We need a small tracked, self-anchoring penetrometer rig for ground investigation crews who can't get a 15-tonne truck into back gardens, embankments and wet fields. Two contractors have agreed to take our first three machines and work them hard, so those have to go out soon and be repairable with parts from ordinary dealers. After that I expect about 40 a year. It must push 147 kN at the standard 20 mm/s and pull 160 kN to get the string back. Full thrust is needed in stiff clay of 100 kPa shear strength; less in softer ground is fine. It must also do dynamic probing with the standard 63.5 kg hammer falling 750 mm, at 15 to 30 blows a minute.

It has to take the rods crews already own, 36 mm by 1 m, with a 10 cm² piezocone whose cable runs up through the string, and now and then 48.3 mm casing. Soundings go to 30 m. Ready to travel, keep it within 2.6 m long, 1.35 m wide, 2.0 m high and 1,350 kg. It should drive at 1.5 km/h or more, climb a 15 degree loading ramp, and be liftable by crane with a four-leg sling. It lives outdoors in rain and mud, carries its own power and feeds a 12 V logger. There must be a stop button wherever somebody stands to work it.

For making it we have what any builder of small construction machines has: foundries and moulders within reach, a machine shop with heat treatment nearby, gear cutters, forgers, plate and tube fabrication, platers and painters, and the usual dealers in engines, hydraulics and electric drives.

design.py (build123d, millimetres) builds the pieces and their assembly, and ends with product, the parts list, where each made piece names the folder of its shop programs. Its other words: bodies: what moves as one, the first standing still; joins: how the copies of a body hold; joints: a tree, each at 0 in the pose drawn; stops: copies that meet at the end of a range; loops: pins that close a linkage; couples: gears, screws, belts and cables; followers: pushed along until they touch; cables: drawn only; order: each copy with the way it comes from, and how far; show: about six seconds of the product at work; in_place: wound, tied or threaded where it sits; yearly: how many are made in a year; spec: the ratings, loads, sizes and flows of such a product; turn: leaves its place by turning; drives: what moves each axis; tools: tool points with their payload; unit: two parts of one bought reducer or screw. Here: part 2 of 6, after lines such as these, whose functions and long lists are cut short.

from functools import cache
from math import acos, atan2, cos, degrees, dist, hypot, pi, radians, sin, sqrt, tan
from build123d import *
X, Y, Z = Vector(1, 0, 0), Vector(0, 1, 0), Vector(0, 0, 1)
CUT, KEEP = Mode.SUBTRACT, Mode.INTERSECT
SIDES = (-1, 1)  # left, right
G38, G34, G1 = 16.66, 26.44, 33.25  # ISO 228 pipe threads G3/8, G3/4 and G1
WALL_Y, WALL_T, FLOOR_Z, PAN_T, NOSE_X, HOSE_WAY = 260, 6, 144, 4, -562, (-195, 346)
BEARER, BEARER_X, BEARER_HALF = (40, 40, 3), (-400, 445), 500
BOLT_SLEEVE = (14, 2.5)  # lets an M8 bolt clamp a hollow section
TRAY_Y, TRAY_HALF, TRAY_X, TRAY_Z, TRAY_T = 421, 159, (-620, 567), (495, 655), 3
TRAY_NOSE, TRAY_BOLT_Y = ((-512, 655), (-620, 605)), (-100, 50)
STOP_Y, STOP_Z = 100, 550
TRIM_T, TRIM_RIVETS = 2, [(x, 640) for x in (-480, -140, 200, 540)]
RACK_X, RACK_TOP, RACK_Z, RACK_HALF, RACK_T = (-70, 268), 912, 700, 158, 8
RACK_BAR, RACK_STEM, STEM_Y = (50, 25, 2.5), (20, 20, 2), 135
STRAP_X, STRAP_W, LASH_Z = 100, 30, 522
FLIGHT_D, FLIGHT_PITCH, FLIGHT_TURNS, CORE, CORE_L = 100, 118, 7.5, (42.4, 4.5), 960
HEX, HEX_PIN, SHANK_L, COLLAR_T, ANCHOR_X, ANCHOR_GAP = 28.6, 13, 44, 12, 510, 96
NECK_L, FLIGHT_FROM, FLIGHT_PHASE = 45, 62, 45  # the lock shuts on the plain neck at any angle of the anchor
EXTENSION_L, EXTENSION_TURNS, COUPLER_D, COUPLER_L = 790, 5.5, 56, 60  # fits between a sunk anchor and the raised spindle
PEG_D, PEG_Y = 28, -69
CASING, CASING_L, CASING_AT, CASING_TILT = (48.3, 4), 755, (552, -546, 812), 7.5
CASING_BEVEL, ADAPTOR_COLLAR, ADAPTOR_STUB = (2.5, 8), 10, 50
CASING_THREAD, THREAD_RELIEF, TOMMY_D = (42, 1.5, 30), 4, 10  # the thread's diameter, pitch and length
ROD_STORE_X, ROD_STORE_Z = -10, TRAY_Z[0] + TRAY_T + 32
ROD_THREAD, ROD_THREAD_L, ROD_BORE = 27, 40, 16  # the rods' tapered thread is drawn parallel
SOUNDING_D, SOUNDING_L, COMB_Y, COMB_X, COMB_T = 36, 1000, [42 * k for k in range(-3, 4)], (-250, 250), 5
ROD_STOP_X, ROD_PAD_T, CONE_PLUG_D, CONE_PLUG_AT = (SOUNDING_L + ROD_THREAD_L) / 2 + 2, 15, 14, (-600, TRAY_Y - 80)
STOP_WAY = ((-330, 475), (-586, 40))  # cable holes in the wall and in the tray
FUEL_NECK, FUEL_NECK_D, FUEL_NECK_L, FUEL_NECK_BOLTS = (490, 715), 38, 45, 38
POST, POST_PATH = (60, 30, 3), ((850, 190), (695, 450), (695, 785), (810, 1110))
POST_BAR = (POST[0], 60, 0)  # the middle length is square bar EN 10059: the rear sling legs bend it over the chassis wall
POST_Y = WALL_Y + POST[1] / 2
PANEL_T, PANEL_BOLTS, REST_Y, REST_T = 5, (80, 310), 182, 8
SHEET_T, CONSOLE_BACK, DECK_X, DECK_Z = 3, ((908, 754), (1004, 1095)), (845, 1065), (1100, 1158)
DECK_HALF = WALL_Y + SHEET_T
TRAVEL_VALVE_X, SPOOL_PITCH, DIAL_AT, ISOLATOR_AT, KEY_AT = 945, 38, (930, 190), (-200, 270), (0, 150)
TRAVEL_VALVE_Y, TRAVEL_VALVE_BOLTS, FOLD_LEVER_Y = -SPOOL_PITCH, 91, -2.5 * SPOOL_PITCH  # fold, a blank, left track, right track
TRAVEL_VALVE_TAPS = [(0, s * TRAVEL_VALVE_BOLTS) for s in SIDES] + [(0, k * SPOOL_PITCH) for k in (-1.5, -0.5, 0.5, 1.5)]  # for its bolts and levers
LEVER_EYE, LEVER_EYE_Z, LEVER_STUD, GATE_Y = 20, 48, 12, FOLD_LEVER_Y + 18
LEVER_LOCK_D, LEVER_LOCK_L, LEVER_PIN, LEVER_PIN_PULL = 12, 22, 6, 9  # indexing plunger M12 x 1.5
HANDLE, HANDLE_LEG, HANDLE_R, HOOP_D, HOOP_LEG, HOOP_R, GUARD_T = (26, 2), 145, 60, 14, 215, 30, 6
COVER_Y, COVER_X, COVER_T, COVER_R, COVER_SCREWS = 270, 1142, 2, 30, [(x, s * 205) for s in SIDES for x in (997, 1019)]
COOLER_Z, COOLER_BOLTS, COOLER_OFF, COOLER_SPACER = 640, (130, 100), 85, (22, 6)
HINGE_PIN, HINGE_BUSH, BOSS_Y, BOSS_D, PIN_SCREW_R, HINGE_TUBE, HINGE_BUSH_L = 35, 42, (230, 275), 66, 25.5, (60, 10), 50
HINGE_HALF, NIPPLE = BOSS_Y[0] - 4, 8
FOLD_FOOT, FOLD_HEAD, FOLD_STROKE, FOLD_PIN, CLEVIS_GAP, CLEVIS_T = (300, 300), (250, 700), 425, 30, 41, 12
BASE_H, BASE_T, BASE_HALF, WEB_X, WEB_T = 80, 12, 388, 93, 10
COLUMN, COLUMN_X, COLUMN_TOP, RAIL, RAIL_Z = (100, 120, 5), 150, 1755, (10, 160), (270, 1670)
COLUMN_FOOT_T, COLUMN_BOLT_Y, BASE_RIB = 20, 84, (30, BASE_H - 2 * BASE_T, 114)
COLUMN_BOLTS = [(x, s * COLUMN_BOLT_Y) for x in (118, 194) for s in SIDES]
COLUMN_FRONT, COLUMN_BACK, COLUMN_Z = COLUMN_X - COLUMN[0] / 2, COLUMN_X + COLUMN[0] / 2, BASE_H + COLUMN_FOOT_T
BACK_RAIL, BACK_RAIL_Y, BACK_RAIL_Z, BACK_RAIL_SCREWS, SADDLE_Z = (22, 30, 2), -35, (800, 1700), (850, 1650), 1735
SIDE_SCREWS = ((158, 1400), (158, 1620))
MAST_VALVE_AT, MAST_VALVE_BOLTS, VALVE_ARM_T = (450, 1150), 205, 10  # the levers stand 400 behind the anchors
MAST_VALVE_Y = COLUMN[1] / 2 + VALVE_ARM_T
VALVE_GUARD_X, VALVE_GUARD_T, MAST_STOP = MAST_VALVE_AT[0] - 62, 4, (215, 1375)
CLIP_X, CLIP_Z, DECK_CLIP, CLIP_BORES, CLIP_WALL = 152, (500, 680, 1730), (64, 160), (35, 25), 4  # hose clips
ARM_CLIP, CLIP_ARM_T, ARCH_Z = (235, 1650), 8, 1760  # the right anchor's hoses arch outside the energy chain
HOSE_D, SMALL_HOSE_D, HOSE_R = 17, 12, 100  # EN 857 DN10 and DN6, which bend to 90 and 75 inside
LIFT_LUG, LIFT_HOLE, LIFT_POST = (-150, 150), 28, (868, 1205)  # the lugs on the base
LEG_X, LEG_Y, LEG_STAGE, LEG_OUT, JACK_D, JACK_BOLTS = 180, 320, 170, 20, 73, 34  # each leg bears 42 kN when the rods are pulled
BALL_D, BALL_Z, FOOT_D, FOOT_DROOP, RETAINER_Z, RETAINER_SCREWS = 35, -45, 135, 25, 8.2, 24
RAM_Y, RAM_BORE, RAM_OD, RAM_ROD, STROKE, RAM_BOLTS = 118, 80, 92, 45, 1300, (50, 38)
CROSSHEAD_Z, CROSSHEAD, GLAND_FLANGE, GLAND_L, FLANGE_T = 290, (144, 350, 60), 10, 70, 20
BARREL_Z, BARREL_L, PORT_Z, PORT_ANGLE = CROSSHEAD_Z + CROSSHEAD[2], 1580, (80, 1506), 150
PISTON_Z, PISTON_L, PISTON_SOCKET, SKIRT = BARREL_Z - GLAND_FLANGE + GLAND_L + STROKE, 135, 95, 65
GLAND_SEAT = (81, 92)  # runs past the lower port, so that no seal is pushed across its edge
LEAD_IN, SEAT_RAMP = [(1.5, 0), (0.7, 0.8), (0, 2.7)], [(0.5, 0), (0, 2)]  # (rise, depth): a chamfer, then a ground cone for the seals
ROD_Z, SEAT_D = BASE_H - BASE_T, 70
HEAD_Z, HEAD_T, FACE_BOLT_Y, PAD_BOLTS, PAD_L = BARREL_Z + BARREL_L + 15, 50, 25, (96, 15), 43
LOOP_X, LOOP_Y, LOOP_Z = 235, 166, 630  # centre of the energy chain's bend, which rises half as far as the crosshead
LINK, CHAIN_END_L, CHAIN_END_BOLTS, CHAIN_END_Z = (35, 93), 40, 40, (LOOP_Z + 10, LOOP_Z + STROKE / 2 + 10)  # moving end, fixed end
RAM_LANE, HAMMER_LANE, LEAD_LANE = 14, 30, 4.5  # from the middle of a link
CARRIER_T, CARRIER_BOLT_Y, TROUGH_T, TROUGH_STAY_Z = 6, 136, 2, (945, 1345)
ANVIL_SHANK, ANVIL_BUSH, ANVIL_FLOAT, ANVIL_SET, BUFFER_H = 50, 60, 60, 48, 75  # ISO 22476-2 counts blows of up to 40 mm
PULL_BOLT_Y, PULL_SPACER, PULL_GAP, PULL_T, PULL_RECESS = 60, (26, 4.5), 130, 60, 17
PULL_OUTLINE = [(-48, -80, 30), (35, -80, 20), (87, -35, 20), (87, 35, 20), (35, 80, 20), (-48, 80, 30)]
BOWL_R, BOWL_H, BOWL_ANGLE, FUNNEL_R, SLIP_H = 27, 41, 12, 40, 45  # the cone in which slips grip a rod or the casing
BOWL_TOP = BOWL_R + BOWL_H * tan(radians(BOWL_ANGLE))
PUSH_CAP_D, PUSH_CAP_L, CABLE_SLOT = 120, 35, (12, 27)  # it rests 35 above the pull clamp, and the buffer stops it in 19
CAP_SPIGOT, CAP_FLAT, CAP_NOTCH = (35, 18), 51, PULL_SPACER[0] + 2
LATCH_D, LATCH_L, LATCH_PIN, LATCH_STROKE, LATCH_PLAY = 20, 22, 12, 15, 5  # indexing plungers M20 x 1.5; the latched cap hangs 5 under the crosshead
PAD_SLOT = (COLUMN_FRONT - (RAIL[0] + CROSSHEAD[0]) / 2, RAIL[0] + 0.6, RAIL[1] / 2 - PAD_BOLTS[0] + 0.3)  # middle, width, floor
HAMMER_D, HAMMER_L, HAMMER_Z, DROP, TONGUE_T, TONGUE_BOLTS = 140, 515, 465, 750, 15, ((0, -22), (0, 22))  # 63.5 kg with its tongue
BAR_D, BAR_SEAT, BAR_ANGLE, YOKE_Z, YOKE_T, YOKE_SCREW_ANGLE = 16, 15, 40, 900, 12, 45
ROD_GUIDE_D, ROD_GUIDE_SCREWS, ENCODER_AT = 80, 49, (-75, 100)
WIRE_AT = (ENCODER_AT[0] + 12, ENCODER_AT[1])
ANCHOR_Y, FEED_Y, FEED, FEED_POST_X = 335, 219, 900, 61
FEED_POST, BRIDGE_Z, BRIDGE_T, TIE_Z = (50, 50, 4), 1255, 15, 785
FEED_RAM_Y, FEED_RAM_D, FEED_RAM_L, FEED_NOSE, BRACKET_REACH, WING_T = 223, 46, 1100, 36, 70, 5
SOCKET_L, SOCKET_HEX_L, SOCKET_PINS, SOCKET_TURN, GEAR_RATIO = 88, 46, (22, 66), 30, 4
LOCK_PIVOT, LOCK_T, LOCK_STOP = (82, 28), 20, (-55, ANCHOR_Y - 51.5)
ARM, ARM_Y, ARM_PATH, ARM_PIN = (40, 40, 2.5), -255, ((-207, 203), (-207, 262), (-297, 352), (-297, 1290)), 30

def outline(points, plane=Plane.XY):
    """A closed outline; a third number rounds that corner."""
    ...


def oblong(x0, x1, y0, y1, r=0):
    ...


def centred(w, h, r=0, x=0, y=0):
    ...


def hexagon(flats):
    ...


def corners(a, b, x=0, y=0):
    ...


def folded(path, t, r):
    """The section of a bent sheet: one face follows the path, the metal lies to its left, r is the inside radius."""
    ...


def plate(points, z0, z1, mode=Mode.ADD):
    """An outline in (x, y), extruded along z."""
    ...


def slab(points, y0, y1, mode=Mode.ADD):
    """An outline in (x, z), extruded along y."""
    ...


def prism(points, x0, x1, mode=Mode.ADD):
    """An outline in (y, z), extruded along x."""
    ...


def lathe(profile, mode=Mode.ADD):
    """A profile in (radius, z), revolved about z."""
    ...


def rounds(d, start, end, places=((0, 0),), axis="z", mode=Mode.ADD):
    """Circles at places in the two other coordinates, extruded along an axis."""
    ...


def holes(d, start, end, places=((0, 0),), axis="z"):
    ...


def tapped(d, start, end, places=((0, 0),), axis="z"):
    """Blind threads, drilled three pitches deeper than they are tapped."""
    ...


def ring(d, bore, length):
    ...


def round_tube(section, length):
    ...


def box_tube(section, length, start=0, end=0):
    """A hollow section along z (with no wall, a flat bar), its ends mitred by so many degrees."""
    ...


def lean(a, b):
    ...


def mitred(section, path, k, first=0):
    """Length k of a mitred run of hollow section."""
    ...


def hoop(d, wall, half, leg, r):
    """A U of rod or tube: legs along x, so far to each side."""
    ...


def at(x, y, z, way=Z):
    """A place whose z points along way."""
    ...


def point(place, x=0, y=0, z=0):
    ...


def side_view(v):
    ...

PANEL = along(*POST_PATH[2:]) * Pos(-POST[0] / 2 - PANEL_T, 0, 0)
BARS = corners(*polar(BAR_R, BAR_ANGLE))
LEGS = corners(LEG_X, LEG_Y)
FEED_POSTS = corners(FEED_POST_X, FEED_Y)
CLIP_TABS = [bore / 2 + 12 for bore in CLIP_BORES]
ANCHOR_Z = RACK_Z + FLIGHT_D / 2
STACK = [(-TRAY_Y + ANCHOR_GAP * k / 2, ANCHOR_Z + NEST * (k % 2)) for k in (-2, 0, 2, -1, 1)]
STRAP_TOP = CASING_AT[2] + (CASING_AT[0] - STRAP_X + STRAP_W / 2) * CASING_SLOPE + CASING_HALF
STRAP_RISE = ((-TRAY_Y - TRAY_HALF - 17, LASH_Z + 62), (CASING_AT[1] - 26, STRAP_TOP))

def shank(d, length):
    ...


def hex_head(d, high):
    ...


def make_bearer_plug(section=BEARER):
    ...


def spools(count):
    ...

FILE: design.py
def valve_bank(count):
    """Spool sections in a row along y, between two end plates."""
    plate(centred(60, SPOOL_PITCH * count + 56, 4), 0, 60)
    for y in spools(count):
        plate(centred(76, SPOOL_PITCH - 3, 4, 0, y), 0, 80)


def make_travel_valve():
    with BuildPart() as p:
        valve_bank(4)
        holes(8, 0, 16, TRAVEL_VALVE_TAPS)
    return p.part


def make_mast_valve():
    with BuildPart() as p:
        valve_bank(10)
        holes(9, 0, 60, [(0, s * MAST_VALVE_BOLTS) for s in SIDES])
    return p.part


def make_lever():
    with BuildPart() as p:
        lathe([(0, 0), (11, 0), (11, 10), (4, 26), (4, 62), (12, 74, 6), (12, 92, 9), (0, 92)])
    return p.part


def make_travel_lever():
    with BuildPart() as p:
        add(make_lever())
        shank(8, LEVER_STUD)
    return p.part


def make_fold_lever():  # shorter than the track levers; a plunger in its eye locks it to the gate
    with BuildPart() as p:
        lathe([(0, 0), (11, 0), (11, 10), (4, 26), (4, 66), (13, 68, 2), (13, 78, 4), (0, 78)])
        shank(8, LEVER_STUD)
        rounds(LEVER_EYE, -LEVER_EYE / 2, LEVER_EYE / 2, [(0, LEVER_EYE_Z)], "y")
        holes(LEVER_LOCK_D, -LEVER_EYE, LEVER_EYE, [(0, LEVER_EYE_Z)], "y")
    return p.part


def make_lever_lock():
    with BuildPart() as p:
        shank(LEVER_LOCK_D, LEVER_LOCK_L)
        plate(hexagon(14), 0, 6)
        holes(LEVER_PIN + 0.1, -LEVER_LOCK_L, 6)
    return p.part


def make_lever_gate():  # keeps a driving hand off the fold lever
    with BuildPart() as p:
        slab([(-40, SHEET_T), (40, SHEET_T), (30, 86, 15), (-30, 86, 15)], -GUARD_T / 2, GUARD_T / 2)
        holes(LEVER_PIN + 1, -GUARD_T, GUARD_T, [(0, LEVER_EYE_Z)], "y")
    return p.part


def make_unloader_valve():  # bought, its outside
    with BuildPart() as p:
        slab([(0, 70), (0, 195), (-62, 195, 10), (-75, 70, 10)], -120, 120)
        slab(oblong(-150, -60, 62, 125, 4), -105, 105)
        rounds(62, -140, -60, [(-75, 160), (75, 160)], "x")
        rounds(42, -215, -150, [(-60, 95), (0, 95), (60, 95)], "x")  # solenoids
        holes(8, -16, 0, [(s * 90, 130) for s in SIDES], "x")
    return p.part


def make_panel_nut(d=22, flats=27):
    with BuildPart() as p:
        plate(hexagon(flats), 0, 6)
        holes(d, 0, 6)
    return p.part


def make_gauge():
    with BuildPart() as p:
        lathe([(0, -24), (11, -24), (11, 0), (33, 0), (34, 26), (30, 26), (30, 23), (0, 23)])
    return p.part


def make_stop_button():  # 22 mm panel hole
    with BuildPart() as p:
        lathe([(0, -40), (11, -40), (11, 0), (15, 0), (15, 12), (9, 12), (9, 20), (20, 20), (20, 32, 8), (0, 32)])
    return p.part


def make_isolator():
    with BuildPart() as p:
        lathe([(0, -35), (11, -35), (11, 0), (34, 0), (34, 45, 8), (14, 50), (14, 80), (0, 80)])
        slab([(-22, 70, 6), (18, 62, 6), (62, 145, 14), (22, 165, 14)], -12, 12)
        slab([(6, 95, 4), (18, 90, 4), (42, 138, 4), (30, 144, 4)], -12, 12, CUT)
    return p.part


def make_isolator_tag():
    with BuildPart() as p:
        slab([(4, 53), (4, 104, 3), (-150, 128, 3), (-154, 106, 3), (-4, 82), (-4, 53)], -16, -14)
        rounds(32, 53, 58)  # its tie round the switch's neck
        holes(28.2, 53, 58)
    return p.part


# Tower
def make_lower_post():
    return mitred(POST, POST_PATH, 0, lean(*POST_PATH[:2]))


def make_middle_post():
    return mitred(POST_BAR, POST_PATH, 1)


def make_upper_post():
    with BuildPart() as p:
        add(mitred(POST, POST_PATH, 2))
        holes(BOLT_SLEEVE[0] + 0.1, -40, 40, [(0, z) for z in PANEL_BOLTS], "x")
    return p.part


def make_post_foot():
    with BuildPart() as p:
        plate(centred(72, POST[1], 4), -12, 0)
        holes(12, -12, 0)
    return p.part


def make_post_gusset():  # its top edge is welded under the bar, which stands out over it
    (x, z), half = POST_PATH[1], POST[0] / 2
    rise = half * tan(radians(-lean(*POST_PATH[:2]) / 2))
    with BuildPart() as p:
        slab([(642, 390, 4), (706, 363, 4), (735, 385, 4), (x + half, z + rise), (x - half, z - rise)], -SHEET_T / 2, SHEET_T / 2)
    return p.part


def make_bulkhead():  # closed: it keeps the silencer's heat from the cooler and the hoses
    with BuildPart() as p:
        prism(oblong(-POST_Y - 5, POST_Y + 5, -128, 140, 6), 0, SHEET_T)
        prism(oblong(-200, 200, -175, 0, 6), 0, SHEET_T)
        holes(9, 0, SHEET_T, corners(*COOLER_BOLTS), "x")
    return p.part


def make_cooler_spacer():  # the fan's air leaves sideways, in front of the bulkhead
    return round_tube(COOLER_SPACER, COOLER_OFF)


def make_console_side():
    top = DECK_Z[1] - 10
    with BuildPart() as p:
        slab([(712, 560), (734, 570), (844, 658, 40), *CONSOLE_BACK, (CONSOLE_BACK[1][0], top), (838, top), (712, 790)], -SHEET_T / 2, SHEET_T / 2)
    return p.part


def make_console_back():
    with BuildPart() as p:
        prism(oblong(SHEET_T - WALL_Y, WALL_Y - SHEET_T, 0, dist(*CONSOLE_BACK) + 58), -SHEET_T, 0)
        holes(22.3, -SHEET_T, 0, [ISOLATOR_AT, KEY_AT], "x")
    return p.part


def make_console_deck():
    low, top = DECK_Z
    with BuildPart() as p:
        prism(folded([(DECK_HALF, low), (DECK_HALF, top), (-DECK_HALF, top), (-DECK_HALF, low)], SHEET_T, 3), *DECK_X)
        holes(26, low, top, [(TRAVEL_VALVE_X, y) for y in (FOLD_LEVER_Y, *spools(2))])
        holes(9, low, top, [(TRAVEL_VALVE_X, TRAVEL_VALVE_Y + s * TRAVEL_VALVE_BOLTS) for s in SIDES])
        holes(22.3, low, top, [(DIAL_AT[0], s * DIAL_AT[1]) for s in SIDES])
    return p.part


def make_handle():
    return hoop(*HANDLE, WALL_Y - HANDLE[0] / 2, HANDLE_LEG, HANDLE_R)


def make_lever_guard():
    return hoop(HOOP_D, 0, DECK_HALF + GUARD_T + HOOP_D / 2, HOOP_LEG, HOOP_R)


def make_guard_post():  # its hole takes the shackle of a rear sling leg
    with BuildPart() as p:
        slab([(846, 1106, 4), (895, 1106, 4), (895, 1250), (885, 1306, 4), (862, 1312, 4), (858, 1240, 20), (832, 1195, 20)], -GUARD_T / 2, GUARD_T / 2)
        holes(LIFT_HOLE, -GUARD_T, GUARD_T, [LIFT_POST], "y")
    return p.part


def make_guard_bracket():
    with BuildPart() as p:
        slab([(895, 1172), (985, 1218, 15), (992, 1276, 4), (962, 1284, 4), (952, 1236, 6), (895, 1240)], -GUARD_T / 2, GUARD_T / 2)
    return p.part


def make_rest_panel():
    with BuildPart() as p:
        prism(oblong(-POST_Y - 14, POST_Y + 14, 50, 342, 6), 0, PANEL_T)
        holes(9, 0, PANEL_T, [(s * y, z) for s in SIDES for y, z in ((90, 130), *((POST_Y, z) for z in PANEL_BOLTS))], "x")
    return p.part


def make_rest_cheek():
    low, high = (side_view(point(PANEL, z=z)) for z in (150, 300))
    with BuildPart() as p:
        slab([low, high, (722, 1098, 20), (673, 1177, 60), (620, 1271, 6), (573, 1256, 6), (619, 1161)], -REST_T / 2, REST_T / 2)
    return p.part


def make_rest_saddle():
    return box_tube(BEARER, 2 * REST_Y - REST_T)


def make_rest_pad():
    with BuildPart() as p:
        plate(centred(30, 140, 4), 0, 10)
    return p.part


def make_engine_cover():
    with BuildPart() as body:
        plate(oblong(700, COVER_X, -COVER_Y, COVER_Y, COVER_R + COVER_T), 150, 800)
        slab([(895, 188, 8), (1150, 311), (1150, 699), (1088, 741, 30), (930, 779, 6), (920, 720, 15), (856, 656, 4), (975, 618, 15), (986, 511, 20),
              (962, 481, 20), (811, 439, 25), (790, 380, 25)], -300, 300, KEEP)
    skin = [f for f in body.faces() if abs(f.normal_at().Z) < 1e-6 and (f.center().X > COVER_X - COVER_R or abs(f.normal_at().Y) > 0.99)]
    with BuildPart() as p:
        for face in skin:
            add(Solid.thicken(face, -COVER_T))
        for k in range(8):  # cooling air slots
            prism(centred(300, 14, 6, 0, 410 + 30 * k), COVER_X - 5, COVER_X, CUT)
    return p.part


def make_cover_top():
    half = COVER_Y - COVER_T
    with BuildPart() as p:
        slab(folded([(COVER_X - COVER_T, 704), (1088, 740), (932, 778)], COVER_T, COVER_R), -half, half)
        fillet([e for e in p.edges() if e.length < COVER_T + 0.1 and e.center().X > COVER_X - 10], 38)
    return p.part


# Trays, racks and their load
def make_tray():
    (x0, x1), (low, top) = TRAY_X, TRAY_Z
    with BuildPart() as p:
        prism(folded([(-TRAY_HALF, top), (-TRAY_HALF, low), (TRAY_HALF, low), (TRAY_HALF, top)], TRAY_T, 3), x0, x1)
        slab([*TRAY_NOSE, (x0, top)], -TRAY_HALF, TRAY_HALF, CUT)
        holes(9, low, top, [(x, s * y) for x in BEARER_X for y in TRAY_BOLT_Y for s in SIDES])  # the spare ones drain
        holes(13, low, top, STOP_WAY[1:])
        holes(4, -TRAY_HALF, TRAY_HALF, TRIM_RIVETS, "y")
        holes(9, -TRAY_HALF, TRAY_HALF, [(STRAP_X, LASH_Z)], "y")
    return p.part


def make_tray_end(top=TRAY_Z[1]):
    half, low = TRAY_HALF - TRAY_T, TRAY_Z[0] + TRAY_T
    with BuildPart() as p:
        prism([(-half, low, 3), (half, low, 3), (half, top), (-half, top)], 0, TRAY_T)
    return p.part


def make_tray_nose():
    with BuildPart() as p:
        add(make_tray_end(TRAY_NOSE[1][1]))
        holes(22.3, 0, TRAY_T, [(STOP_Y, STOP_Z)], "x")
        holes(FLIGHT_D + 10, 0, TRAY_T, [(PEG_Y, TRAY_NOSE[1][1] + 3)], "x")  # an anchor extension is drawn out here
    return p.part


def make_tray_trim():
    (x0, x1), (low, top), (knee, nose) = TRAY_X, TRAY_Z, TRAY_NOSE
    with BuildPart() as p:
        slab([(x1, top), knee, nose, (x0, low), (x0 + 12, low), (x0 + 12, nose[1] - 26, 4), (knee[0] + 7, top - 30, 4), (x1, top - 30)], -TRIM_T / 2, TRIM_T / 2)
        holes(4, -TRIM_T, TRIM_T, TRIM_RIVETS, "y")
    return p.part


def make_rack_stem():
    return box_tube(RACK_STEM, RACK_Z - RACK_T - RACK_BAR[1] - TRAY_Z[0] - TRAY_T)


def make_rack_bar():
    return box_tube(RACK_BAR, 2 * RACK_HALF)


def make_rack_cap():
    w, h, wall = RACK_BAR
    with BuildPart() as p:
        plate(centred(w - 2 * wall - 0.2, h - 2 * wall - 0.2, 1.5), -SHEET_T, 0)
    return p.part


def make_rack_cradle():
    high = RACK_TOP - RACK_Z + RACK_T
    with BuildPart() as p:
        prism(folded([(-RACK_HALF, high), (-RACK_HALF, 0), (RACK_HALF, 0), (RACK_HALF, high)], RACK_T, 18), -16, 16)
    return p.part


def make_anchor_core():
    return round_tube(CORE, CORE_L - NECK_L)


def make_extension_core():
    return round_tube(CORE, EXTENSION_L - NECK_L - SOCKET_HEX_L)


def flight(turns):
    with BuildPart() as p:
        with BuildLine() as path:
            Helix(FLIGHT_PITCH, FLIGHT_PITCH / 2, FLIGHT_D / 2)
        half_turn = sweep(outline(oblong(CORE[0] / 2 + 0.1, FLIGHT_D / 2, 0, 6), Plane.XZ), path.wire(), is_frenet=True, mode=Mode.PRIVATE)
        add([Pos(0, 0, k * FLIGHT_PITCH / 2) * Rot(0, 0, 180 * k) * half_turn for k in range(round(2 * turns))], clean=False)
    return p.part


def make_anchor_head():  # 1 1/8 inch auger hexagon for a 1/2 inch pin, collar and neck in one piece; it is butt-welded to the core
    top, neck, spigot = -COLLAR_T - SHANK_L, CORE[0] / 2, CORE[0] / 2 - CORE[1] - 0.2
    with BuildPart() as p:
        lathe([(0, top), (13, top), (16.25, top + 4), (16.25, -COLLAR_T), (30, -COLLAR_T), (31, 1 - COLLAR_T), (31, 0), (neck, 0), (neck, NECK_L - 4),
               (neck - 3.5, NECK_L), (spigot, NECK_L), (spigot, NECK_L + 19), (spigot - 1, NECK_L + 20), (0, NECK_L + 20)])
        with BuildSketch(Plane.XY.offset(top)):
            Circle(20)
            RegularPolygon(HEX / 2, 6, major_radius=False, mode=CUT)
        extrude(amount=SHANK_L, mode=CUT)
        holes(HEX_PIN, -20, 20, [(0, -COLLAR_T - SOCKET_PINS[0])], "y")
    return p.part


def make_anchor_coupler():  # takes the hexagon of the section below
    r, seat = COUPLER_D / 2, CORE[0] / 2 + 0.3
    with BuildPart() as p:
        lathe([(14, 0), (r - 2, 0), (r, 2), (r, COUPLER_L - 2), (r - 2, COUPLER_L), (seat, COUPLER_L), (seat, SOCKET_HEX_L), (14, SOCKET_HEX_L)])
        plate(hexagon(HEX + 0.4), 0, SOCKET_HEX_L, CUT)
        holes(HEX_PIN, -r, r, [(0, SOCKET_PINS[0])], "y")
    return p.part


def detent_pin(head):
    """A 1/2 inch pin; its sprung ball is drawn as a bead"""
    with BuildPart() as p:
        lathe([*head, (6.35, 0), (6.35, COUPLER_D + 0.2), (6.9, COUPLER_D + 1), (5.5, COUPLER_D + 4), (0, COUPLER_D + 4)])
    return p.part


def make_coupler_pin():  # it is tapped out from its free end
    return detent_pin([(0, -3), (8, -3), (8, 0)])


def make_anchor_peg():  # the sixth section lies in the tray, pinned on this
    with BuildPart() as p:
        rounds(PEG_D, -8, SHANK_L)
        holes(HEX_PIN + 1, -20, 20, [(0, SOCKET_PINS[0])], "y")
    return p.part


def make_anchor_tip():
    r = CORE[0] / 2 - CORE[1] - 0.2
    with BuildPart() as p:
        lathe([(0, -20), (r - 1, -20), (r, -19), (r, 0), (21, 0), (21, 14), (2, 48), (0, 48)])
    return p.part


def make_casing_tube():
    (r, bore), (thread, _, deep), (rise, run) = (CASING[0] / 2, CASING[0] / 2 - CASING[1]), CASING_THREAD, CASING_BEVEL
    with BuildPart() as p:
        lathe([(bore, 0), (r, 0), (r, CASING_L - run), (r - rise, CASING_L), (bore, CASING_L)])
        holes(thread, 0, deep + THREAD_RELIEF)
    return p.part


def make_casing_adaptor():  # the push cap takes its stub as it takes a rod; it is screwed off to let the rods in
    r, stub, (thread, pitch, long) = CASING[0] / 2, SOUNDING_D / 2, CASING_THREAD
    root, end = thread / 2 - 0.8 * pitch, -ADAPTOR_COLLAR - ADAPTOR_STUB
    with BuildPart() as p:
        lathe([(0, end), (stub - 1, end), (stub, end + 1), (stub, -ADAPTOR_COLLAR), (r, 4 - ADAPTOR_COLLAR), (r, 0), (root, 0), (root, THREAD_RELIEF), (thread / 2, THREAD_RELIEF),
               (thread / 2, long - pitch), (thread / 2 - pitch, long), (0, long)])
        holes(TOMMY_D, -r, r, [(0, -ADAPTOR_COLLAR - 15)], "y")
    return p.part


def make_casing_ledge():
    leg = -TRAY_Y - RACK_HALF + RACK_T - CASING_AT[1]
    with BuildPart() as p:
        prism([(leg, -20), (18, -12, 5), (18, 5), (leg, 5)], -6, 0)
        holes(50, -6, 0, [(0, 25)], "x")
    return p.part


def make_load_strap():
    back = -TRAY_Y + TRAY_HALF - TRAY_T - 2
    with BuildPart() as p:
        prism(folded([*STRAP_RISE, (CASING_AT[1] + 20, STRAP_TOP), (STACK[4][0] + 22, STACK[4][1] + FLIGHT_D / 2), (back, ANCHOR_Z + 22), (back, LASH_Z - 16)], 2, 12),
              -STRAP_W / 2, STRAP_W / 2)
        holes(9, back, back + 2, [(0, LASH_Z)], "y")
    return p.part


def make_strap_ratchet():  # bought, its outside
    with BuildPart() as p:
        prism([(0, 0), (0, 135), (-14, 135, 5), (-18, 60, 20), (-18, 0, 8)], -24, 24)
        plate(oblong(-19, 19, -20, -3), 10, 118, CUT)
        rounds(12, -19, 19, [(-10, 50)], "x")
    return p.part


def make_strap_hook():
    with BuildPart() as p:
        slab([(-20, 62, 2), (20, 62, 2), (4, 30), (4, -4), (20, -4), (20, 8), (26, 8), (26, -11, 8), (-4, -11, 8), (-4, 30)], -3, 3)
        slab([(-11, 56), (11, 56), (0, 35)], -3, 3, CUT)
    return p.part


def comb(high, t, slot):
    """A plate across the tray, slotted down to each rod's axis."""
    axis = ROD_STORE_Z - TRAY_Z[0] - TRAY_T
    with BuildPart() as p:
        prism(oblong(-152, 152, 0, high), 0, t)
        holes(slot, 0, t, [(y, axis) for y in COMB_Y], "x")
        for y in COMB_Y:
            prism(oblong(y - slot / 2, y + slot / 2, axis, high), 0, t, CUT)
    return p.part


def make_rod_comb():
    return comb(44, COMB_T, SOUNDING_D + 1)


def make_rod_stop():  # the cone's lead passes through its slots
    return comb(60, COMB_T, 20)


def make_rod_stop_pad():  # the cone's point lies free in a slot
    return comb(60, ROD_PAD_T, 10)


def make_rod_fence():
    x, z = FUEL_NECK[0], FUEL_NECK[1] - TRAY_Z[1]
    with BuildPart() as p:
        slab([(-420, 0), (TRAY_X[1], 0), (TRAY_X[1], 190, 30), (-260, 190, 30)], -TRAY_T, 0)
        slab(centred(FUEL_NECK_D + 4, 66, 20, x, z), -TRAY_T, 0, CUT)
        holes(9, -TRAY_T, 0, [(x + s * FUEL_NECK_BOLTS, z) for s in SIDES], "y")
    return p.part


def make_sounding_rod():
    with BuildPart() as p:
        lathe([(ROD_BORE / 2, -ROD_THREAD_L), (ROD_THREAD / 2, -ROD_THREAD_L), (ROD_THREAD / 2, 0), (SOUNDING_D / 2, 0), (SOUNDING_D / 2, SOUNDING_L), (ROD_BORE / 2, SOUNDING_L)])
        holes(ROD_THREAD, SOUNDING_L - ROD_THREAD_L - 2, SOUNDING_L)
    return p.part


def make_rod_slip(d=SOUNDING_D):  # two jaws on a sprung handle; one pair pulls in the clamp while the other holds the string in the rod guide
    foot, bore = BOWL_R + 0.5, d / 2
    teeth = [q for z in range(SLIP_H, 0, -5) for q in ((bore + 1, z), (bore, z - 1), (bore, z - 2))]
    with BuildPart() as p:
        lathe([(bore + 1, 0), (foot, 0), (foot + SLIP_H * tan(radians(BOWL_ANGLE)), SLIP_H), *teeth])
        plate(centred(4 * foot, 4), 0, SLIP_H, CUT)
        add(Pos(0, 0, SLIP_H - 2.5) * hoop(4, 0, foot + 3, 160, 25))
    return p.part


def make_casing_slip():
    return make_rod_slip(CASING[0])


def make_piezocone():  # ISO 22476-1: 10 cm2, 60 degrees
    with BuildPart() as p:
        lathe([(0, -ROD_THREAD_L), (17.85, 31 - ROD_THREAD_L), (17.85, 125), (SOUNDING_D / 2, 130), (SOUNDING_D / 2, SOUNDING_L), (0, SOUNDING_L)])
        holes(ROD_THREAD, SOUNDING_L - ROD_THREAD_L - 2, SOUNDING_L)
    return p.part


def make_cone_plug():  # slim enough to pass through the rods
    with BuildPart() as p:
        lathe([(0, 0), (5, 0), (CONE_PLUG_D / 2, 12), (CONE_PLUG_D / 2, 48), (5, 48), (5, 60), (0, 60)])
    return p.part


def grommet(grip, hole=13, bore=6.4):
    a, b = bore / 2, hole / 2
    with BuildPart() as p:
        lathe([(a, -2), (b - 0.2, -2), (b + 0.8, 0), (b, 0), (b, grip), (b + 2.5, grip), (b + 2.5, grip + 2), (a, grip + 2)])
    return p.part


# Mast base and column
def base_plate(left_ear):
    half = [(-110, 255, 15), (-226, 262, 25), (-226, 372, 20), (-186, BASE_HALF), (186, BASE_HALF), (226, 372, 20), (226, 262, 25), (110, 255, 15), (110, 112, 15), (216, 106, 10)]
    left = left_ear + half[len(left_ear):]
    plate(half + [(x, -y, *r) for x, y, *r in left[::-1]], 0, BASE_T)
    holes(FLIGHT_D + 8, 0, BASE_T, [(0, s * ANCHOR_Y) for s in SIDES])
    holes(JACK_D + 0.4, 0, BASE_T, LEGS)
    holes(ROD_GUIDE_D + 0.3, 0, BASE_T)


def make_base_sole():
    with BuildPart() as p:
        base_plate([])
        holes(36, 0, BASE_T, [(0, s * RAM_Y) for s in SIDES])
        holes(14, 0, BASE_T, FEED_POSTS)  # the posts drain here
        holes(8, 0, BASE_T, [(x + s * JACK_BOLTS, y + s * JACK_BOLTS) for x, y in LEGS for s in SIDES])
    return p.part


def make_base_deck():
    with BuildPart() as p:
        base_plate([(-110, 216, 10), (-240, 216, 12), (-240, BASE_HALF, 12)])
        holes(RAM_ROD + 0.3, 0, BASE_T, [(0, s * RAM_Y) for s in SIDES])
        for x, y in FEED_POSTS:
            plate(centred(FEED_POST[0] + 0.3, FEED_POST[1] + 0.3, 6, x, y), 0, BASE_T, CUT)
        holes(12, 0, BASE_T, [(0, s * FEED_RAM_Y) for s in SIDES])
        holes(14, 0, BASE_T, [(COLUMN_X, 0)])  # the column drains here
        holes(17.5, 0, BASE_T, COLUMN_BOLTS)
        holes(12, 0, BASE_T, [(LOCK_PIVOT[0], s * (ANCHOR_Y + LOCK_PIVOT[1])) for s in SIDES])
        holes(8, 0, BASE_T, [(x, s * y) for x, y in ((0, ROD_GUIDE_SCREWS), LOCK_STOP) for s in SIDES])
        holes(6, 0, BASE_T, [(ENCODER_AT[0], ENCODER_AT[1] + s * 40) for s in SIDES] + [(DECK_CLIP[0], s * (DECK_CLIP[1] - CLIP_TABS[1])) for s in SIDES])
        holes(ARM_PIN + 1, 0, BASE_T, [(ARM_PATH[0][0], ARM_Y)])
    return p.part


def make_base_web():
    with BuildPart() as p:
        prism(oblong(-BASE_HALF, BASE_HALF, 0, BASE_H - 2 * BASE_T), -WEB_T / 2, WEB_T / 2)
    return p.part


def make_lifting_lug():  # with the mast folded, a sling of four legs hangs the rig from above its centre of mass
    root, half = -WEB_X - WEB_T / 2 - LIFT_LUG[0], BASE_H / 2 - BASE_T
    with BuildPart() as p:
        slab([(root, -half), (root, half), (-half - 2, half, half - 2), (-half - 2, -half, half - 2)], -BASE_T / 2, BASE_T / 2)
        holes(LIFT_HOLE, -BASE_T, BASE_T, axis="y")
    return p.part


def make_base_rib():  # the column's bolts go through the deck into it
    w, h, long = BASE_RIB
    with BuildPart() as p:
        plate(centred(h, w), 0, long)
        holes(16, -h / 2, h / 2, [(0, x - WEB_X - WEB_T / 2) for x, _ in COLUMN_BOLTS[::2]], "x")
    return p.part


def make_leg_rib():  # with the end plate it carries a leg's flange
    with BuildPart() as p:
        slab(oblong(WEB_X + WEB_T / 2, LEG_X + 8, 0, BASE_H - 2 * BASE_T), -WEB_T / 2, WEB_T / 2)
    return p.part


def make_base_end():
    with BuildPart() as p:
        plate(centred(376, BASE_H, 3), 0, 8)
    return p.part


def make_ram_seat():
    with BuildPart() as p:
        add(ring(SEAT_D, 21, BASE_H - 2 * BASE_T))
        holes(33, 0, 10)
    return p.part


def make_seat_gusset():  # leads the ram's force into the webs
    with BuildPart() as p:
        slab(oblong(SEAT_D / 2, WEB_X - WEB_T / 2, 0, BASE_H - 2 * BASE_T), -BASE_T / 2, BASE_T / 2)
    return p.part


def make_rod_guide(bore=38):  # also the lower rod clamp
    r = ROD_GUIDE_D / 2
    with BuildPart() as p:
        lathe([(bore / 2, -BASE_H), (r - 1, -BASE_H), (r, 1 - BASE_H), (r, 0), (58, 0), (58, 9), (57, 10), (BOWL_TOP, 10), (BOWL_R, 10 - BOWL_H), (bore / 2, 2 - BOWL_H)])
        holes(9, 0, 10, [(0, s * ROD_GUIDE_SCREWS) for s in SIDES])
    return p.part


def make_casing_guide():  # takes the rod guide's place for a cased sounding
    return make_rod_guide(50)


def make_anchor_lock():  # swings in under the anchor's collar
    x, y = LOCK_PIVOT
    with BuildPart() as p:
        plate([(x + 20, 50, 18), (-78, 50, 15), (-78, -45, 10), (75, -45, 4), (x + 20, 5, 15)], -LOCK_T / 2, LOCK_T / 2)
        with BuildSketch():
            with BuildLine(mode=Mode.PRIVATE):
                arc = CenterArc((x, y), hypot(x, y), degrees(atan2(-y, -x)), 85)
            SlotArc(arc, CORE[0] + 2)
        extrude(amount=LOCK_T, both=True, mode=CUT)
        holes(12.2, -LOCK_T, LOCK_T, [LOCK_PIVOT])
    return p.part


def make_depth_encoder():
    with BuildPart() as p:
        plate(centred(50, 96, 6), 0, 6)
        plate(centred(50, 60, 6), 6, 64)
        rounds(10, 64, 76, [(WIRE_AT[0] - ENCODER_AT[0], 0)])
        holes(6.6, 0, 6, [(0, s * 40) for s in SIDES])
    return p.part


def make_column():
    with BuildPart() as p:
        add(box_tube(COLUMN, COLUMN_TOP - COLUMN_Z))
        holes(5, 0, COLUMN[0], [(BACK_RAIL_Y, z - COLUMN_Z) for z in BACK_RAIL_SCREWS], "x")
        for s, heights in zip(SIDES, (CLIP_Z, CLIP_Z[:2])):
            holes(6, 0, s * COLUMN[1], [(CLIP_X + CLIP_TABS[0] - COLUMN_X, z - COLUMN_Z) for z in heights], "y")
        holes(8, -COLUMN[1], 0, [(x - COLUMN_X, z - COLUMN_Z) for x, z in SIDE_SCREWS], "y")
    return p.part


def make_column_plug():
    return make_bearer_plug(COLUMN)


def make_clip_arm():
    screw = ARM_CLIP[0] - CLIP_TABS[0]
    with BuildPart() as p:
        prism(oblong(10, ARM_CLIP[0] + 10, -20, 20, 6), 0, CLIP_ARM_T)
        holes(6, 0, CLIP_ARM_T, [(screw, 0)], "x")
    return p.part


def make_hose_trough():  # the energy chain's fixed strand lies in it
    back, half = LINK[0] / 2 + TROUGH_T, LINK[1] / 2 + 2 + TROUGH_T
    with BuildPart() as p:
        plate(folded([(-8, -half), (back, -half), (back, half), (-8, half)], TROUGH_T, 2), LOOP_Z - 10, TROUGH_STAY_Z[1] + 10)
        holes(6.6, 0, back, [(s * CHAIN_END_BOLTS, CHAIN_END_Z[1] + CHAIN_END_L / 2) for s in SIDES], "x")
    return p.part


def make_trough_stay():
    with BuildPart() as p:
        prism(oblong(MAST_VALVE_Y, LOOP_Y + 30, -10, 10), 0, CARRIER_T)
    return p.part


def make_chain_end():  # clamps each line where hose meets steel tube
    with BuildPart() as p:
        plate(centred(*LINK, 2), 0, CHAIN_END_L)
        for d, (x, y) in ((HOSE_D, (0, RAM_LANE)), (SMALL_HOSE_D, (0, HAMMER_LANE)), (5, (LEAD_LANE, 0))):
            holes(d + 0.2, 0, CHAIN_END_L, [(s * x, s * y) for s in SIDES])
        holes(6, 1, LINK[0], [(s * CHAIN_END_BOLTS, CHAIN_END_L / 2) for s in SIDES], "x")
    return p.part


def make_column_foot():
    with BuildPart() as p:
        plate(centred(124, 204, 8), 0, COLUMN_FOOT_T)
        holes(17.5, 0, COLUMN_FOOT_T, [(x - COLUMN_X, y) for x, y in COLUMN_BOLTS])
        holes(30, 0, COLUMN_FOOT_T)
    return p.part


def make_valve_arm():
    root = COLUMN_X - 15 - MAST_VALVE_AT[0]
    with BuildPart() as p:
        plate([(root, -35, 4), (20, -18, 8), (20, 18, 8), (root, 35, 4)], -VALVE_ARM_T, 0)
        holes(8, -20, 0)
    return p.part

def make_valve_guard():  # stands between the levers and the anchor; the hoses leave beneath it
    foot, (low, top) = MAST_VALVE_Y, (MAST_VALVE_AT[1] + s * MAST_VALVE_BOLTS for s in SIDES)
    with BuildPart() as p:
        prism([(foot, low - 20), (250, low - 20, 20), (250, top + 50, 20), (170, top + 50, 10), (140, top + 20, 10), (foot, top + 20), (foot, top - 12),
               (foot + 85, top - 12, 10), (foot + 85, low + 12, 10), (foot, low + 12)], 0, VALVE_GUARD_T)
        holes(22.3, 0, VALVE_GUARD_T, [MAST_STOP], "x")
    return p.part


def make_guide_rail():
    with BuildPart() as p:
        plate(centred(RAIL[0], 40), 0, RAIL_Z[1] - RAIL_Z[0])
    return p.part


def make_hinge_lug():
    with BuildPart() as p:
        plate([(-125, -90, 8), (-55, -90, 20), (42, -30, 30), (42, 30, 30), (-55, 90, 20), (-125, 90, 8)], 0, 12)
        holes(HINGE_TUBE[0] + 0.4, 0, 12)
    return p.part


def make_hinge_tube():  # both seats are bored in line after welding
    r, bore, deep = HINGE_TUBE[0] / 2, HINGE_TUBE[0] / 2 - HINGE_TUBE[1], HINGE_BUSH_L + 2
    end = [(bore, deep + 0.5), (HINGE_BUSH / 2, deep), (HINGE_BUSH / 2, 0), (r, 0)]
    with BuildPart() as p:
        lathe(end + [(a, 2 * HINGE_HALF - z) for a, z in end[::-1]])
    return p.part


def flanged_bush(bore, d, long, flange, t):
    """0.08 tight in its seat, which closes the bore by about 0.06."""
    a, b = bore / 2, d / 2 + 0.04
    with BuildPart() as p:
        lathe([(a, -long), (b - 0.6, -long), (b, 2 - long), (b, 0), (flange / 2, 0), (flange / 2, t), (a + 1, t), (a, t - 1)])
    return p.part


def make_hinge_bush():
    return flanged_bush(HINGE_PIN + 0.2, HINGE_BUSH, HINGE_BUSH_L, 58, 3)


def make_mast_clevis():
    foot = COLUMN_BACK - FOLD_HEAD[0]
    with BuildPart() as p:
        plate([(foot, -60), (34, -28, 28), (34, 28, 28), (foot, 60)], 0, CLEVIS_T)
        holes(FOLD_PIN + 0.2, 0, CLEVIS_T)
    return p.part


def make_back_rail():
    with BuildPart() as p:
        add(box_tube(BACK_RAIL, BACK_RAIL_Z[1] - BACK_RAIL_Z[0]))
        for d, wall in ((5.5, -20), (10, 20)):  # each screw passes through the outer wall and clamps the inner one
            holes(d, 0, wall, [(0, z - BACK_RAIL_Z[0]) for z in BACK_RAIL_SCREWS], "x")
    return p.part


# Legs
def make_jack_barrel():
    with BuildPart() as p:
        plate(centred(90, 90, 12), -10, 0)
        lathe([(0, 0), (JACK_D / 2, 0), (JACK_D / 2, 232, 8), (0, 232)])
        holes(58.1, -10, 215)
        holes(9, -10, 0, [(s * JACK_BOLTS, s * JACK_BOLTS) for s in SIDES])
    return p.part


def make_jack_stage():
    with BuildPart() as p:
        rounds(58, -13, 215)
        holes(25.1, -13, 208)
    return p.part


def make_jack_rod():
    with BuildPart() as p:
        lathe([(0, BALL_Z), (9, BALL_Z), (9, -20), (12.5, -16), (12.5, 208), (0, 208)])
        with Locations((0, 0, BALL_Z)):
            Sphere(BALL_D / 2)
    return p.part


def make_foot():  # the ball bears in a seat of its own shape
    r, seat = FOOT_D / 2, BALL_D / 2 + 0.1
    with BuildPart() as p:
        lathe([(0, -27), (r - 3, -27), (r, -24), (r, -19), (r - 2, -17), (38, -12), (30, -4), (30, RETAINER_Z), (0, RETAINER_Z)])
        holes(2 * seat, 0, RETAINER_Z)
        Sphere(seat, mode=CUT)
        holes(12, -18, 0)  # grease pocket
        tapped(5, RETAINER_Z, RETAINER_Z - 10, [(0, s * RETAINER_SCREWS) for s in SIDES])
    return p.part


def make_ball_retainer():
    with BuildPart() as p:
        add(ring(60, 31.5, 3))
        plate(oblong(-32, 0, -9.5, 9.5), 0, 3, CUT)
        holes(5.5, 0, 3, [(0, s * RETAINER_SCREWS) for s in SIDES])
    return p.part


# Push rams: the rods stand on the base, the barrels carry the crosshead. 215 bar on both annuli push 147 kN.
def make_ram_rod():
    long, end = PISTON_Z + PISTON_SOCKET - ROD_Z, [(0, 0), *((RAM_ROD / 2 - rise, z) for rise, z in LEAD_IN)]
    with BuildPart() as p:
        lathe(end + [(r, long - z) for r, z in end[::-1]])
        tapped(20, 0, 40)
        tapped(20, long, long - 40)
    return p.part


def groove(r, root, z0, z1):
    return [(r, z0), (root, z0), (root, z1), (r, z1)]


def make_ram_piston():  # its skirt is the stop tube
    r, seat = RAM_BORE / 2 - 0.2, RAM_ROD / 2 + 0.02
    with BuildPart() as p:
        lathe([(seat + 1, 0), (29, 0), (30, 1), (30, SKIRT), (r - 1, SKIRT), (r, SKIRT + 1), *groove(r, 37.5, SKIRT + 12, SKIRT + 27.2), *groove(r, 34.5, SKIRT + 40, SKIRT + 44.2),
               (r, PISTON_L - 1), (r - 1, PISTON_L), (16.5, PISTON_L), (16.5, PISTON_L - 22), (10.5, PISTON_L - 22), (10.5, PISTON_SOCKET), (seat, PISTON_SOCKET),
               *groove(seat, 24.9, 14, 10), (seat, 1)])
    return p.part


def make_ram_gland():
    r, bore, rim = GLAND_SEAT[0] / 2 - 0.05, RAM_ROD / 2 + 0.05, RAM_OD / 2 - 0.05
    with BuildPart() as p:
        lathe([(28.5, 0), (rim - 1, 0), (rim, 1), (rim, GLAND_FLANGE), (r, GLAND_FLANGE), *groove(r, 37.3, 48.5, 55.2), (r, GLAND_L - 3), (r - 1, GLAND_L),
               (bore + 1, GLAND_L), (bore, GLAND_L - 3), *groove(bore, 27.5, 31, 22), (bore, 7), (27.5, 7), (27.5, 1)])
    return p.part


def make_rod_wiper():  # its lip stands out of the gland
    r = RAM_ROD / 2
    with BuildPart() as p:
        lathe([(r - 0.4, -3), (r + 0.6, -3), (r + 1.4, 0), (27.5, 0), (27.5, 7), (r + 0.5, 7), (r + 0.1, 0)])
    return p.part


def make_backup_ring():  # behind the gland's O-ring
    return ring(GLAND_SEAT[0], 74.6, 1.4)


def make_rod_seal():  # its lip is drawn free
    return ring(55, RAM_ROD - 1.4, 8)


def make_guide_ring():
    return ring(RAM_BORE - 0.05, 75, 15)


def make_piston_seal():  # drawn free; it is stretched into its groove
    return ring(RAM_BORE + 0.4, 68, 4)


def o_ring(bore, cord):
    with BuildPart() as p:
        Torus((bore + cord) / 2, cord / 2)
    return p.part


def ports(side):
    return [Rot(0, 0, angle) * at(RAM_OD / 2, 0, z, X) for z, angle in zip(PORT_Z, (0, side * PORT_ANGLE))]


def make_left_barrel(side=-1):
    r, seat, deep = RAM_BORE / 2, GLAND_SEAT[0] / 2, GLAND_SEAT[1]
    mouth = [(seat + rise, z) for rise, z in LEAD_IN] + [(r + rise, deep + z) for rise, z in SEAT_RAMP]
    with BuildPart() as p:
        lathe([(RAM_OD / 2, 0), (RAM_OD / 2, BARREL_L), (r, BARREL_L), *mouth[::-1]])
        with Locations(*ports(side)):
            Hole(5, 12)
    return p.part


def make_right_barrel():
    return make_left_barrel(1)


def make_barrel_flange():
    with BuildPart() as p:
        plate(centred(134, 114, 14), 0, FLANGE_T)
        holes(RAM_OD + 0.4, 0, FLANGE_T)
        holes(12, 0, FLANGE_T, corners(*RAM_BOLTS))
    return p.part


def make_ram_cap():
    r, nose, top = RAM_BORE / 2 - 0.1, PISTON_Z + PISTON_L - BARREL_Z - BARREL_L, HEAD_Z - BARREL_Z - BARREL_L
    with BuildPart() as p:
        lathe([(0, nose), (25, nose), (26, nose + 1), (26, -30), (r - 1, -30), (r, -28), (r, 0), (RAM_OD / 2, 0), (RAM_OD / 2, top - 1), (RAM_OD / 2 - 1, top), (0, top)])
        tapped(16, top, top - 34)
    return p.part


def make_port_boss():  # G3/8
    return ring(28, G38, 14)


def make_port_adaptor():
    with BuildPart() as p:
        rounds(G38, -11, 0)
        plate(hexagon(22), 0, 8)
        rounds(14, 8, 12)
        holes(8, -11, 16)
    return p.part


def make_crosshead():
    w, long, t = CROSSHEAD
    rams = [(0, s * RAM_Y) for s in SIDES]
    with BuildPart() as p:
        plate(centred(w, long, 12), 0, t)
        holes(ANVIL_BUSH, 0, t)
        holes(RAM_ROD + 3, 0, t, rams)
        holes(RAM_OD, t - GLAND_FLANGE, t, rams)
        holes(13.5, 0, t, [q for ram in rams for q in corners(*RAM_BOLTS, *ram)])
        holes(BAR_D + 0.1, t - BAR_SEAT, t, BARS)
        tapped(16, 0, 34, [(0, s * PULL_BOLT_Y) for s in SIDES])
        tapped(10, -w / 2, 20 - w / 2, [(s * FACE_BOLT_Y, t / 2) for s in SIDES], "x")
        tapped(8, w / 2, w / 2 - 15, corners(*PAD_BOLTS, 0, t / 2), "x")
        tapped(8, w / 2, w / 2 - 16.5, [(CARRIER_BOLT_Y, t / 2 + s * PAD_BOLTS[1]) for s in SIDES], "x")
        tapped(6, 0, 13, [WIRE_AT])
    return p.part


def make_hose_carrier():  # takes the energy chain's moving end up with the crosshead
    foot, seat, top = CROSSHEAD[0] / 2 + CARRIER_T, LOOP_X - HOSE_R - LINK[0] / 2, CHAIN_END_Z[0] + CHAIN_END_L
    near, far, waist = LOOP_Y - CHAIN_END_BOLTS - 10, LOOP_Y + CHAIN_END_BOLTS + 10, CROSSHEAD[1] / 2 - 5
    with BuildPart() as p:
        slab(folded([(foot, CROSSHEAD_Z), (foot, BARREL_Z + 12), (seat, BARREL_Z + 62), (seat, top)], CARRIER_T, 8), near, far)
        prism([(near, CROSSHEAD_Z, 4), (waist, CROSSHEAD_Z, 4), (waist, top - 90, 20), (far, top - 40, 10), (far, top, 6), (near, top, 6)], 0, seat, KEEP)
        holes(9, 0, foot, [(CARRIER_BOLT_Y, CROSSHEAD_Z + CROSSHEAD[2] / 2 + s * PAD_BOLTS[1]) for s in SIDES], "x")
        holes(6.6, foot, seat, [(LOOP_Y + s * CHAIN_END_BOLTS, top - CHAIN_END_L / 2) for s in SIDES], "x")
    return p.part


def make_guide_pad():  # runs on the edge of the rail
    middle, width, floor = PAD_SLOT
    with BuildPart() as p:
        plate(oblong(0, PAD_L, -30, 14), -28, 28)
        plate(oblong(middle - width / 2, middle + width / 2, -30, floor), -28, 28, CUT)
        holes(9, 0, PAD_L, [(0, s * PAD_BOLTS[1]) for s in SIDES], "x")
    return p.part


def make_pad_plate():
    with BuildPart() as p:
        prism(oblong(-30, 14, -28, 28, 3), 0, 5)
        holes(9, 0, 5, [(0, s * PAD_BOLTS[1]) for s in SIDES], "x")
    return p.part


def make_head_block():
    a, end = CROSSHEAD[0] / 2, RAM_Y + RAM_OD / 2
    half = [(a, 66, 12), (40, end, 20), (-40, end, 20), (-a, 66, 12)]
    with BuildPart() as p:
        plate(half + [(-x, -y, r) for x, y, r in half], 0, HEAD_T)
        holes(17.5, 0, HEAD_T, [(0, s * RAM_Y) for s in SIDES])
        holes(BAR_D + 0.1, 0, BAR_SEAT, BARS)
        for s in SIDES:
            tapped(10, s * a, s * (a - 20), [(k * FACE_BOLT_Y, HEAD_T / 2) for k in SIDES], "x")
    return p.part


def make_holding_valve():  # bought, its outside
    with BuildPart() as p:
        slab(oblong(0, 55, -45, 40, 5), -120, 120)
        for s in SIDES:
            slab([(x + 28, z + 10) for x, z in hexagon(27)], s * 120, s * 142)
        rounds(38, 142, 185, [(28, 10)], "y")  # solenoid of the follow valve
        holes(11, 0, 55, [(s * FACE_BOLT_Y, 0) for s in SIDES], "x")
    return p.part


def make_anvil_bush():
    return flanged_bush(ANVIL_SHANK + 0.1, ANVIL_BUSH, CROSSHEAD[2] - 2, 66, 3)


def make_anvil_buffer():  # takes a whole blow of 467 J in a quarter of its height
    return ring(115, 68, BUFFER_H)


def make_anvil():
    r, neck, top = ANVIL_SHANK / 2 - 0.05, ANVIL_FLOAT + CROSSHEAD[2] + BUFFER_H, HAMMER_Z - CROSSHEAD_Z + ANVIL_FLOAT
    with BuildPart() as p:
        lathe([(0, 0), (r - 1, 0), (r, 1), (r, neck - 16), (r + 2, neck - 5), (r + 7, neck), (57, neck), (58, neck + 1), (58, top - 6), (45, top), (0, top)])
        holes(CAP_SPIGOT[0], 0, CAP_SPIGOT[1] + 1)
        tapped(16, 0, CAP_SPIGOT[1] + 31)
    return p.part


def make_push_cap():  # takes the top of a 36 mm rod; its notches run on the pull spacers and keep its cable slot over the clamp's
    r, spigot, top, mouth = PUSH_CAP_D / 2, CAP_SPIGOT[0] / 2 - 0.1, CAP_SPIGOT[1], -PUSH_CAP_L
    with BuildPart() as p:
        lathe([(28, mouth), (r - 2, mouth), (r, mouth + 2), (r, -1), (r - 1, 0), (spigot, 0), (spigot, top - 1), (spigot - 1, top), (8.75, top), (8.75, top - 10), (12.5, top - 10),
               (12.5, mouth + 12), (18.5, mouth + 12), (18.5, mouth + 7)])
        plate(centred(r, CABLE_SLOT[0], 0, -r / 2 - 5), mouth, mouth + CABLE_SLOT[1], CUT)
        plate(oblong(-r, -CAP_FLAT, -r, r), mouth, 0, CUT)  # the switches sense this flat
        for s in SIDES:
            plate(centred(CAP_NOTCH, CAP_NOTCH, 10, 0, s * PULL_BOLT_Y), mouth, 0, CUT)
    return p.part


def make_thin_latch_nut():
    with BuildPart() as p:
        hex_head(LATCH_D, LATCH_D / 2)
        holes(LATCH_D, 0, LATCH_D)
    return p.part


def make_latch_body():
    with BuildPart() as p:
        shank(LATCH_D, LATCH_L)
        plate(hexagon(24), 0, 10)
        rounds(18, 10, 20)
        holes(LATCH_PIN + 0.1, -LATCH_L, 8)
        holes(8.1, 8, 20)
    return p.part


def make_latch_pin():  # drawn back in its rest position; a quarter turn lets its own spring shoot it
    r, knob = LATCH_PIN / 2, 20 + LATCH_STROKE
    with BuildPart() as p:
        lathe([(0, -LATCH_L), (r - 1, -LATCH_L), (r, 1 - LATCH_L), (r, 8), (4, 8), (4, knob), (11, knob), (11, knob + 12), (17, knob + 16), (17, knob + 26, 5), (0, knob + 26)])
    return p.part


def make_pull_clamp():  # a funnel leads the rod in, the cone cable leaves by the slot, and slips in the bowl grip for pulling
    bolts = [(0, s * PULL_BOLT_Y) for s in SIDES]
    with BuildPart() as p:
        plate(PULL_OUTLINE, 0, PULL_T)
        lathe([(0, 0), (FUNNEL_R, 0), (BOWL_R, PULL_T - BOWL_H), (BOWL_TOP, PULL_T), (0, PULL_T)], CUT)
        plate(centred(60, CABLE_SLOT[0], 0, -30), 0, PULL_T, CUT)
        holes(17.5, 0, PULL_T, bolts)
        holes(26, 0, PULL_RECESS, bolts)
    return p.part


def make_pull_spacer():
    return round_tube(PULL_SPACER, PULL_GAP)


# Hammer: a dog between two chains lifts the hook and slips off it as it rounds the top wheel. When a blow has driven the anvil below
# its switch, the follow valve turns the hammer's oil to the rams until the anvil stands at its setting again: every drop is 750.
# For static tests and for pulling, the head is set down on a rod, and one latch is shot under the push cap and one into the hook.
def make_hammer():
    r = HAMMER_D / 2
    with BuildPart() as p:
        lathe([(0, 0), (r - 4, 0), (r, 8), (r, HAMMER_L - 8), (r - 4, HAMMER_L), (0, HAMMER_L)])
        tapped(12, HAMMER_L, HAMMER_L - 26, TONGUE_BOLTS)
    return p.part
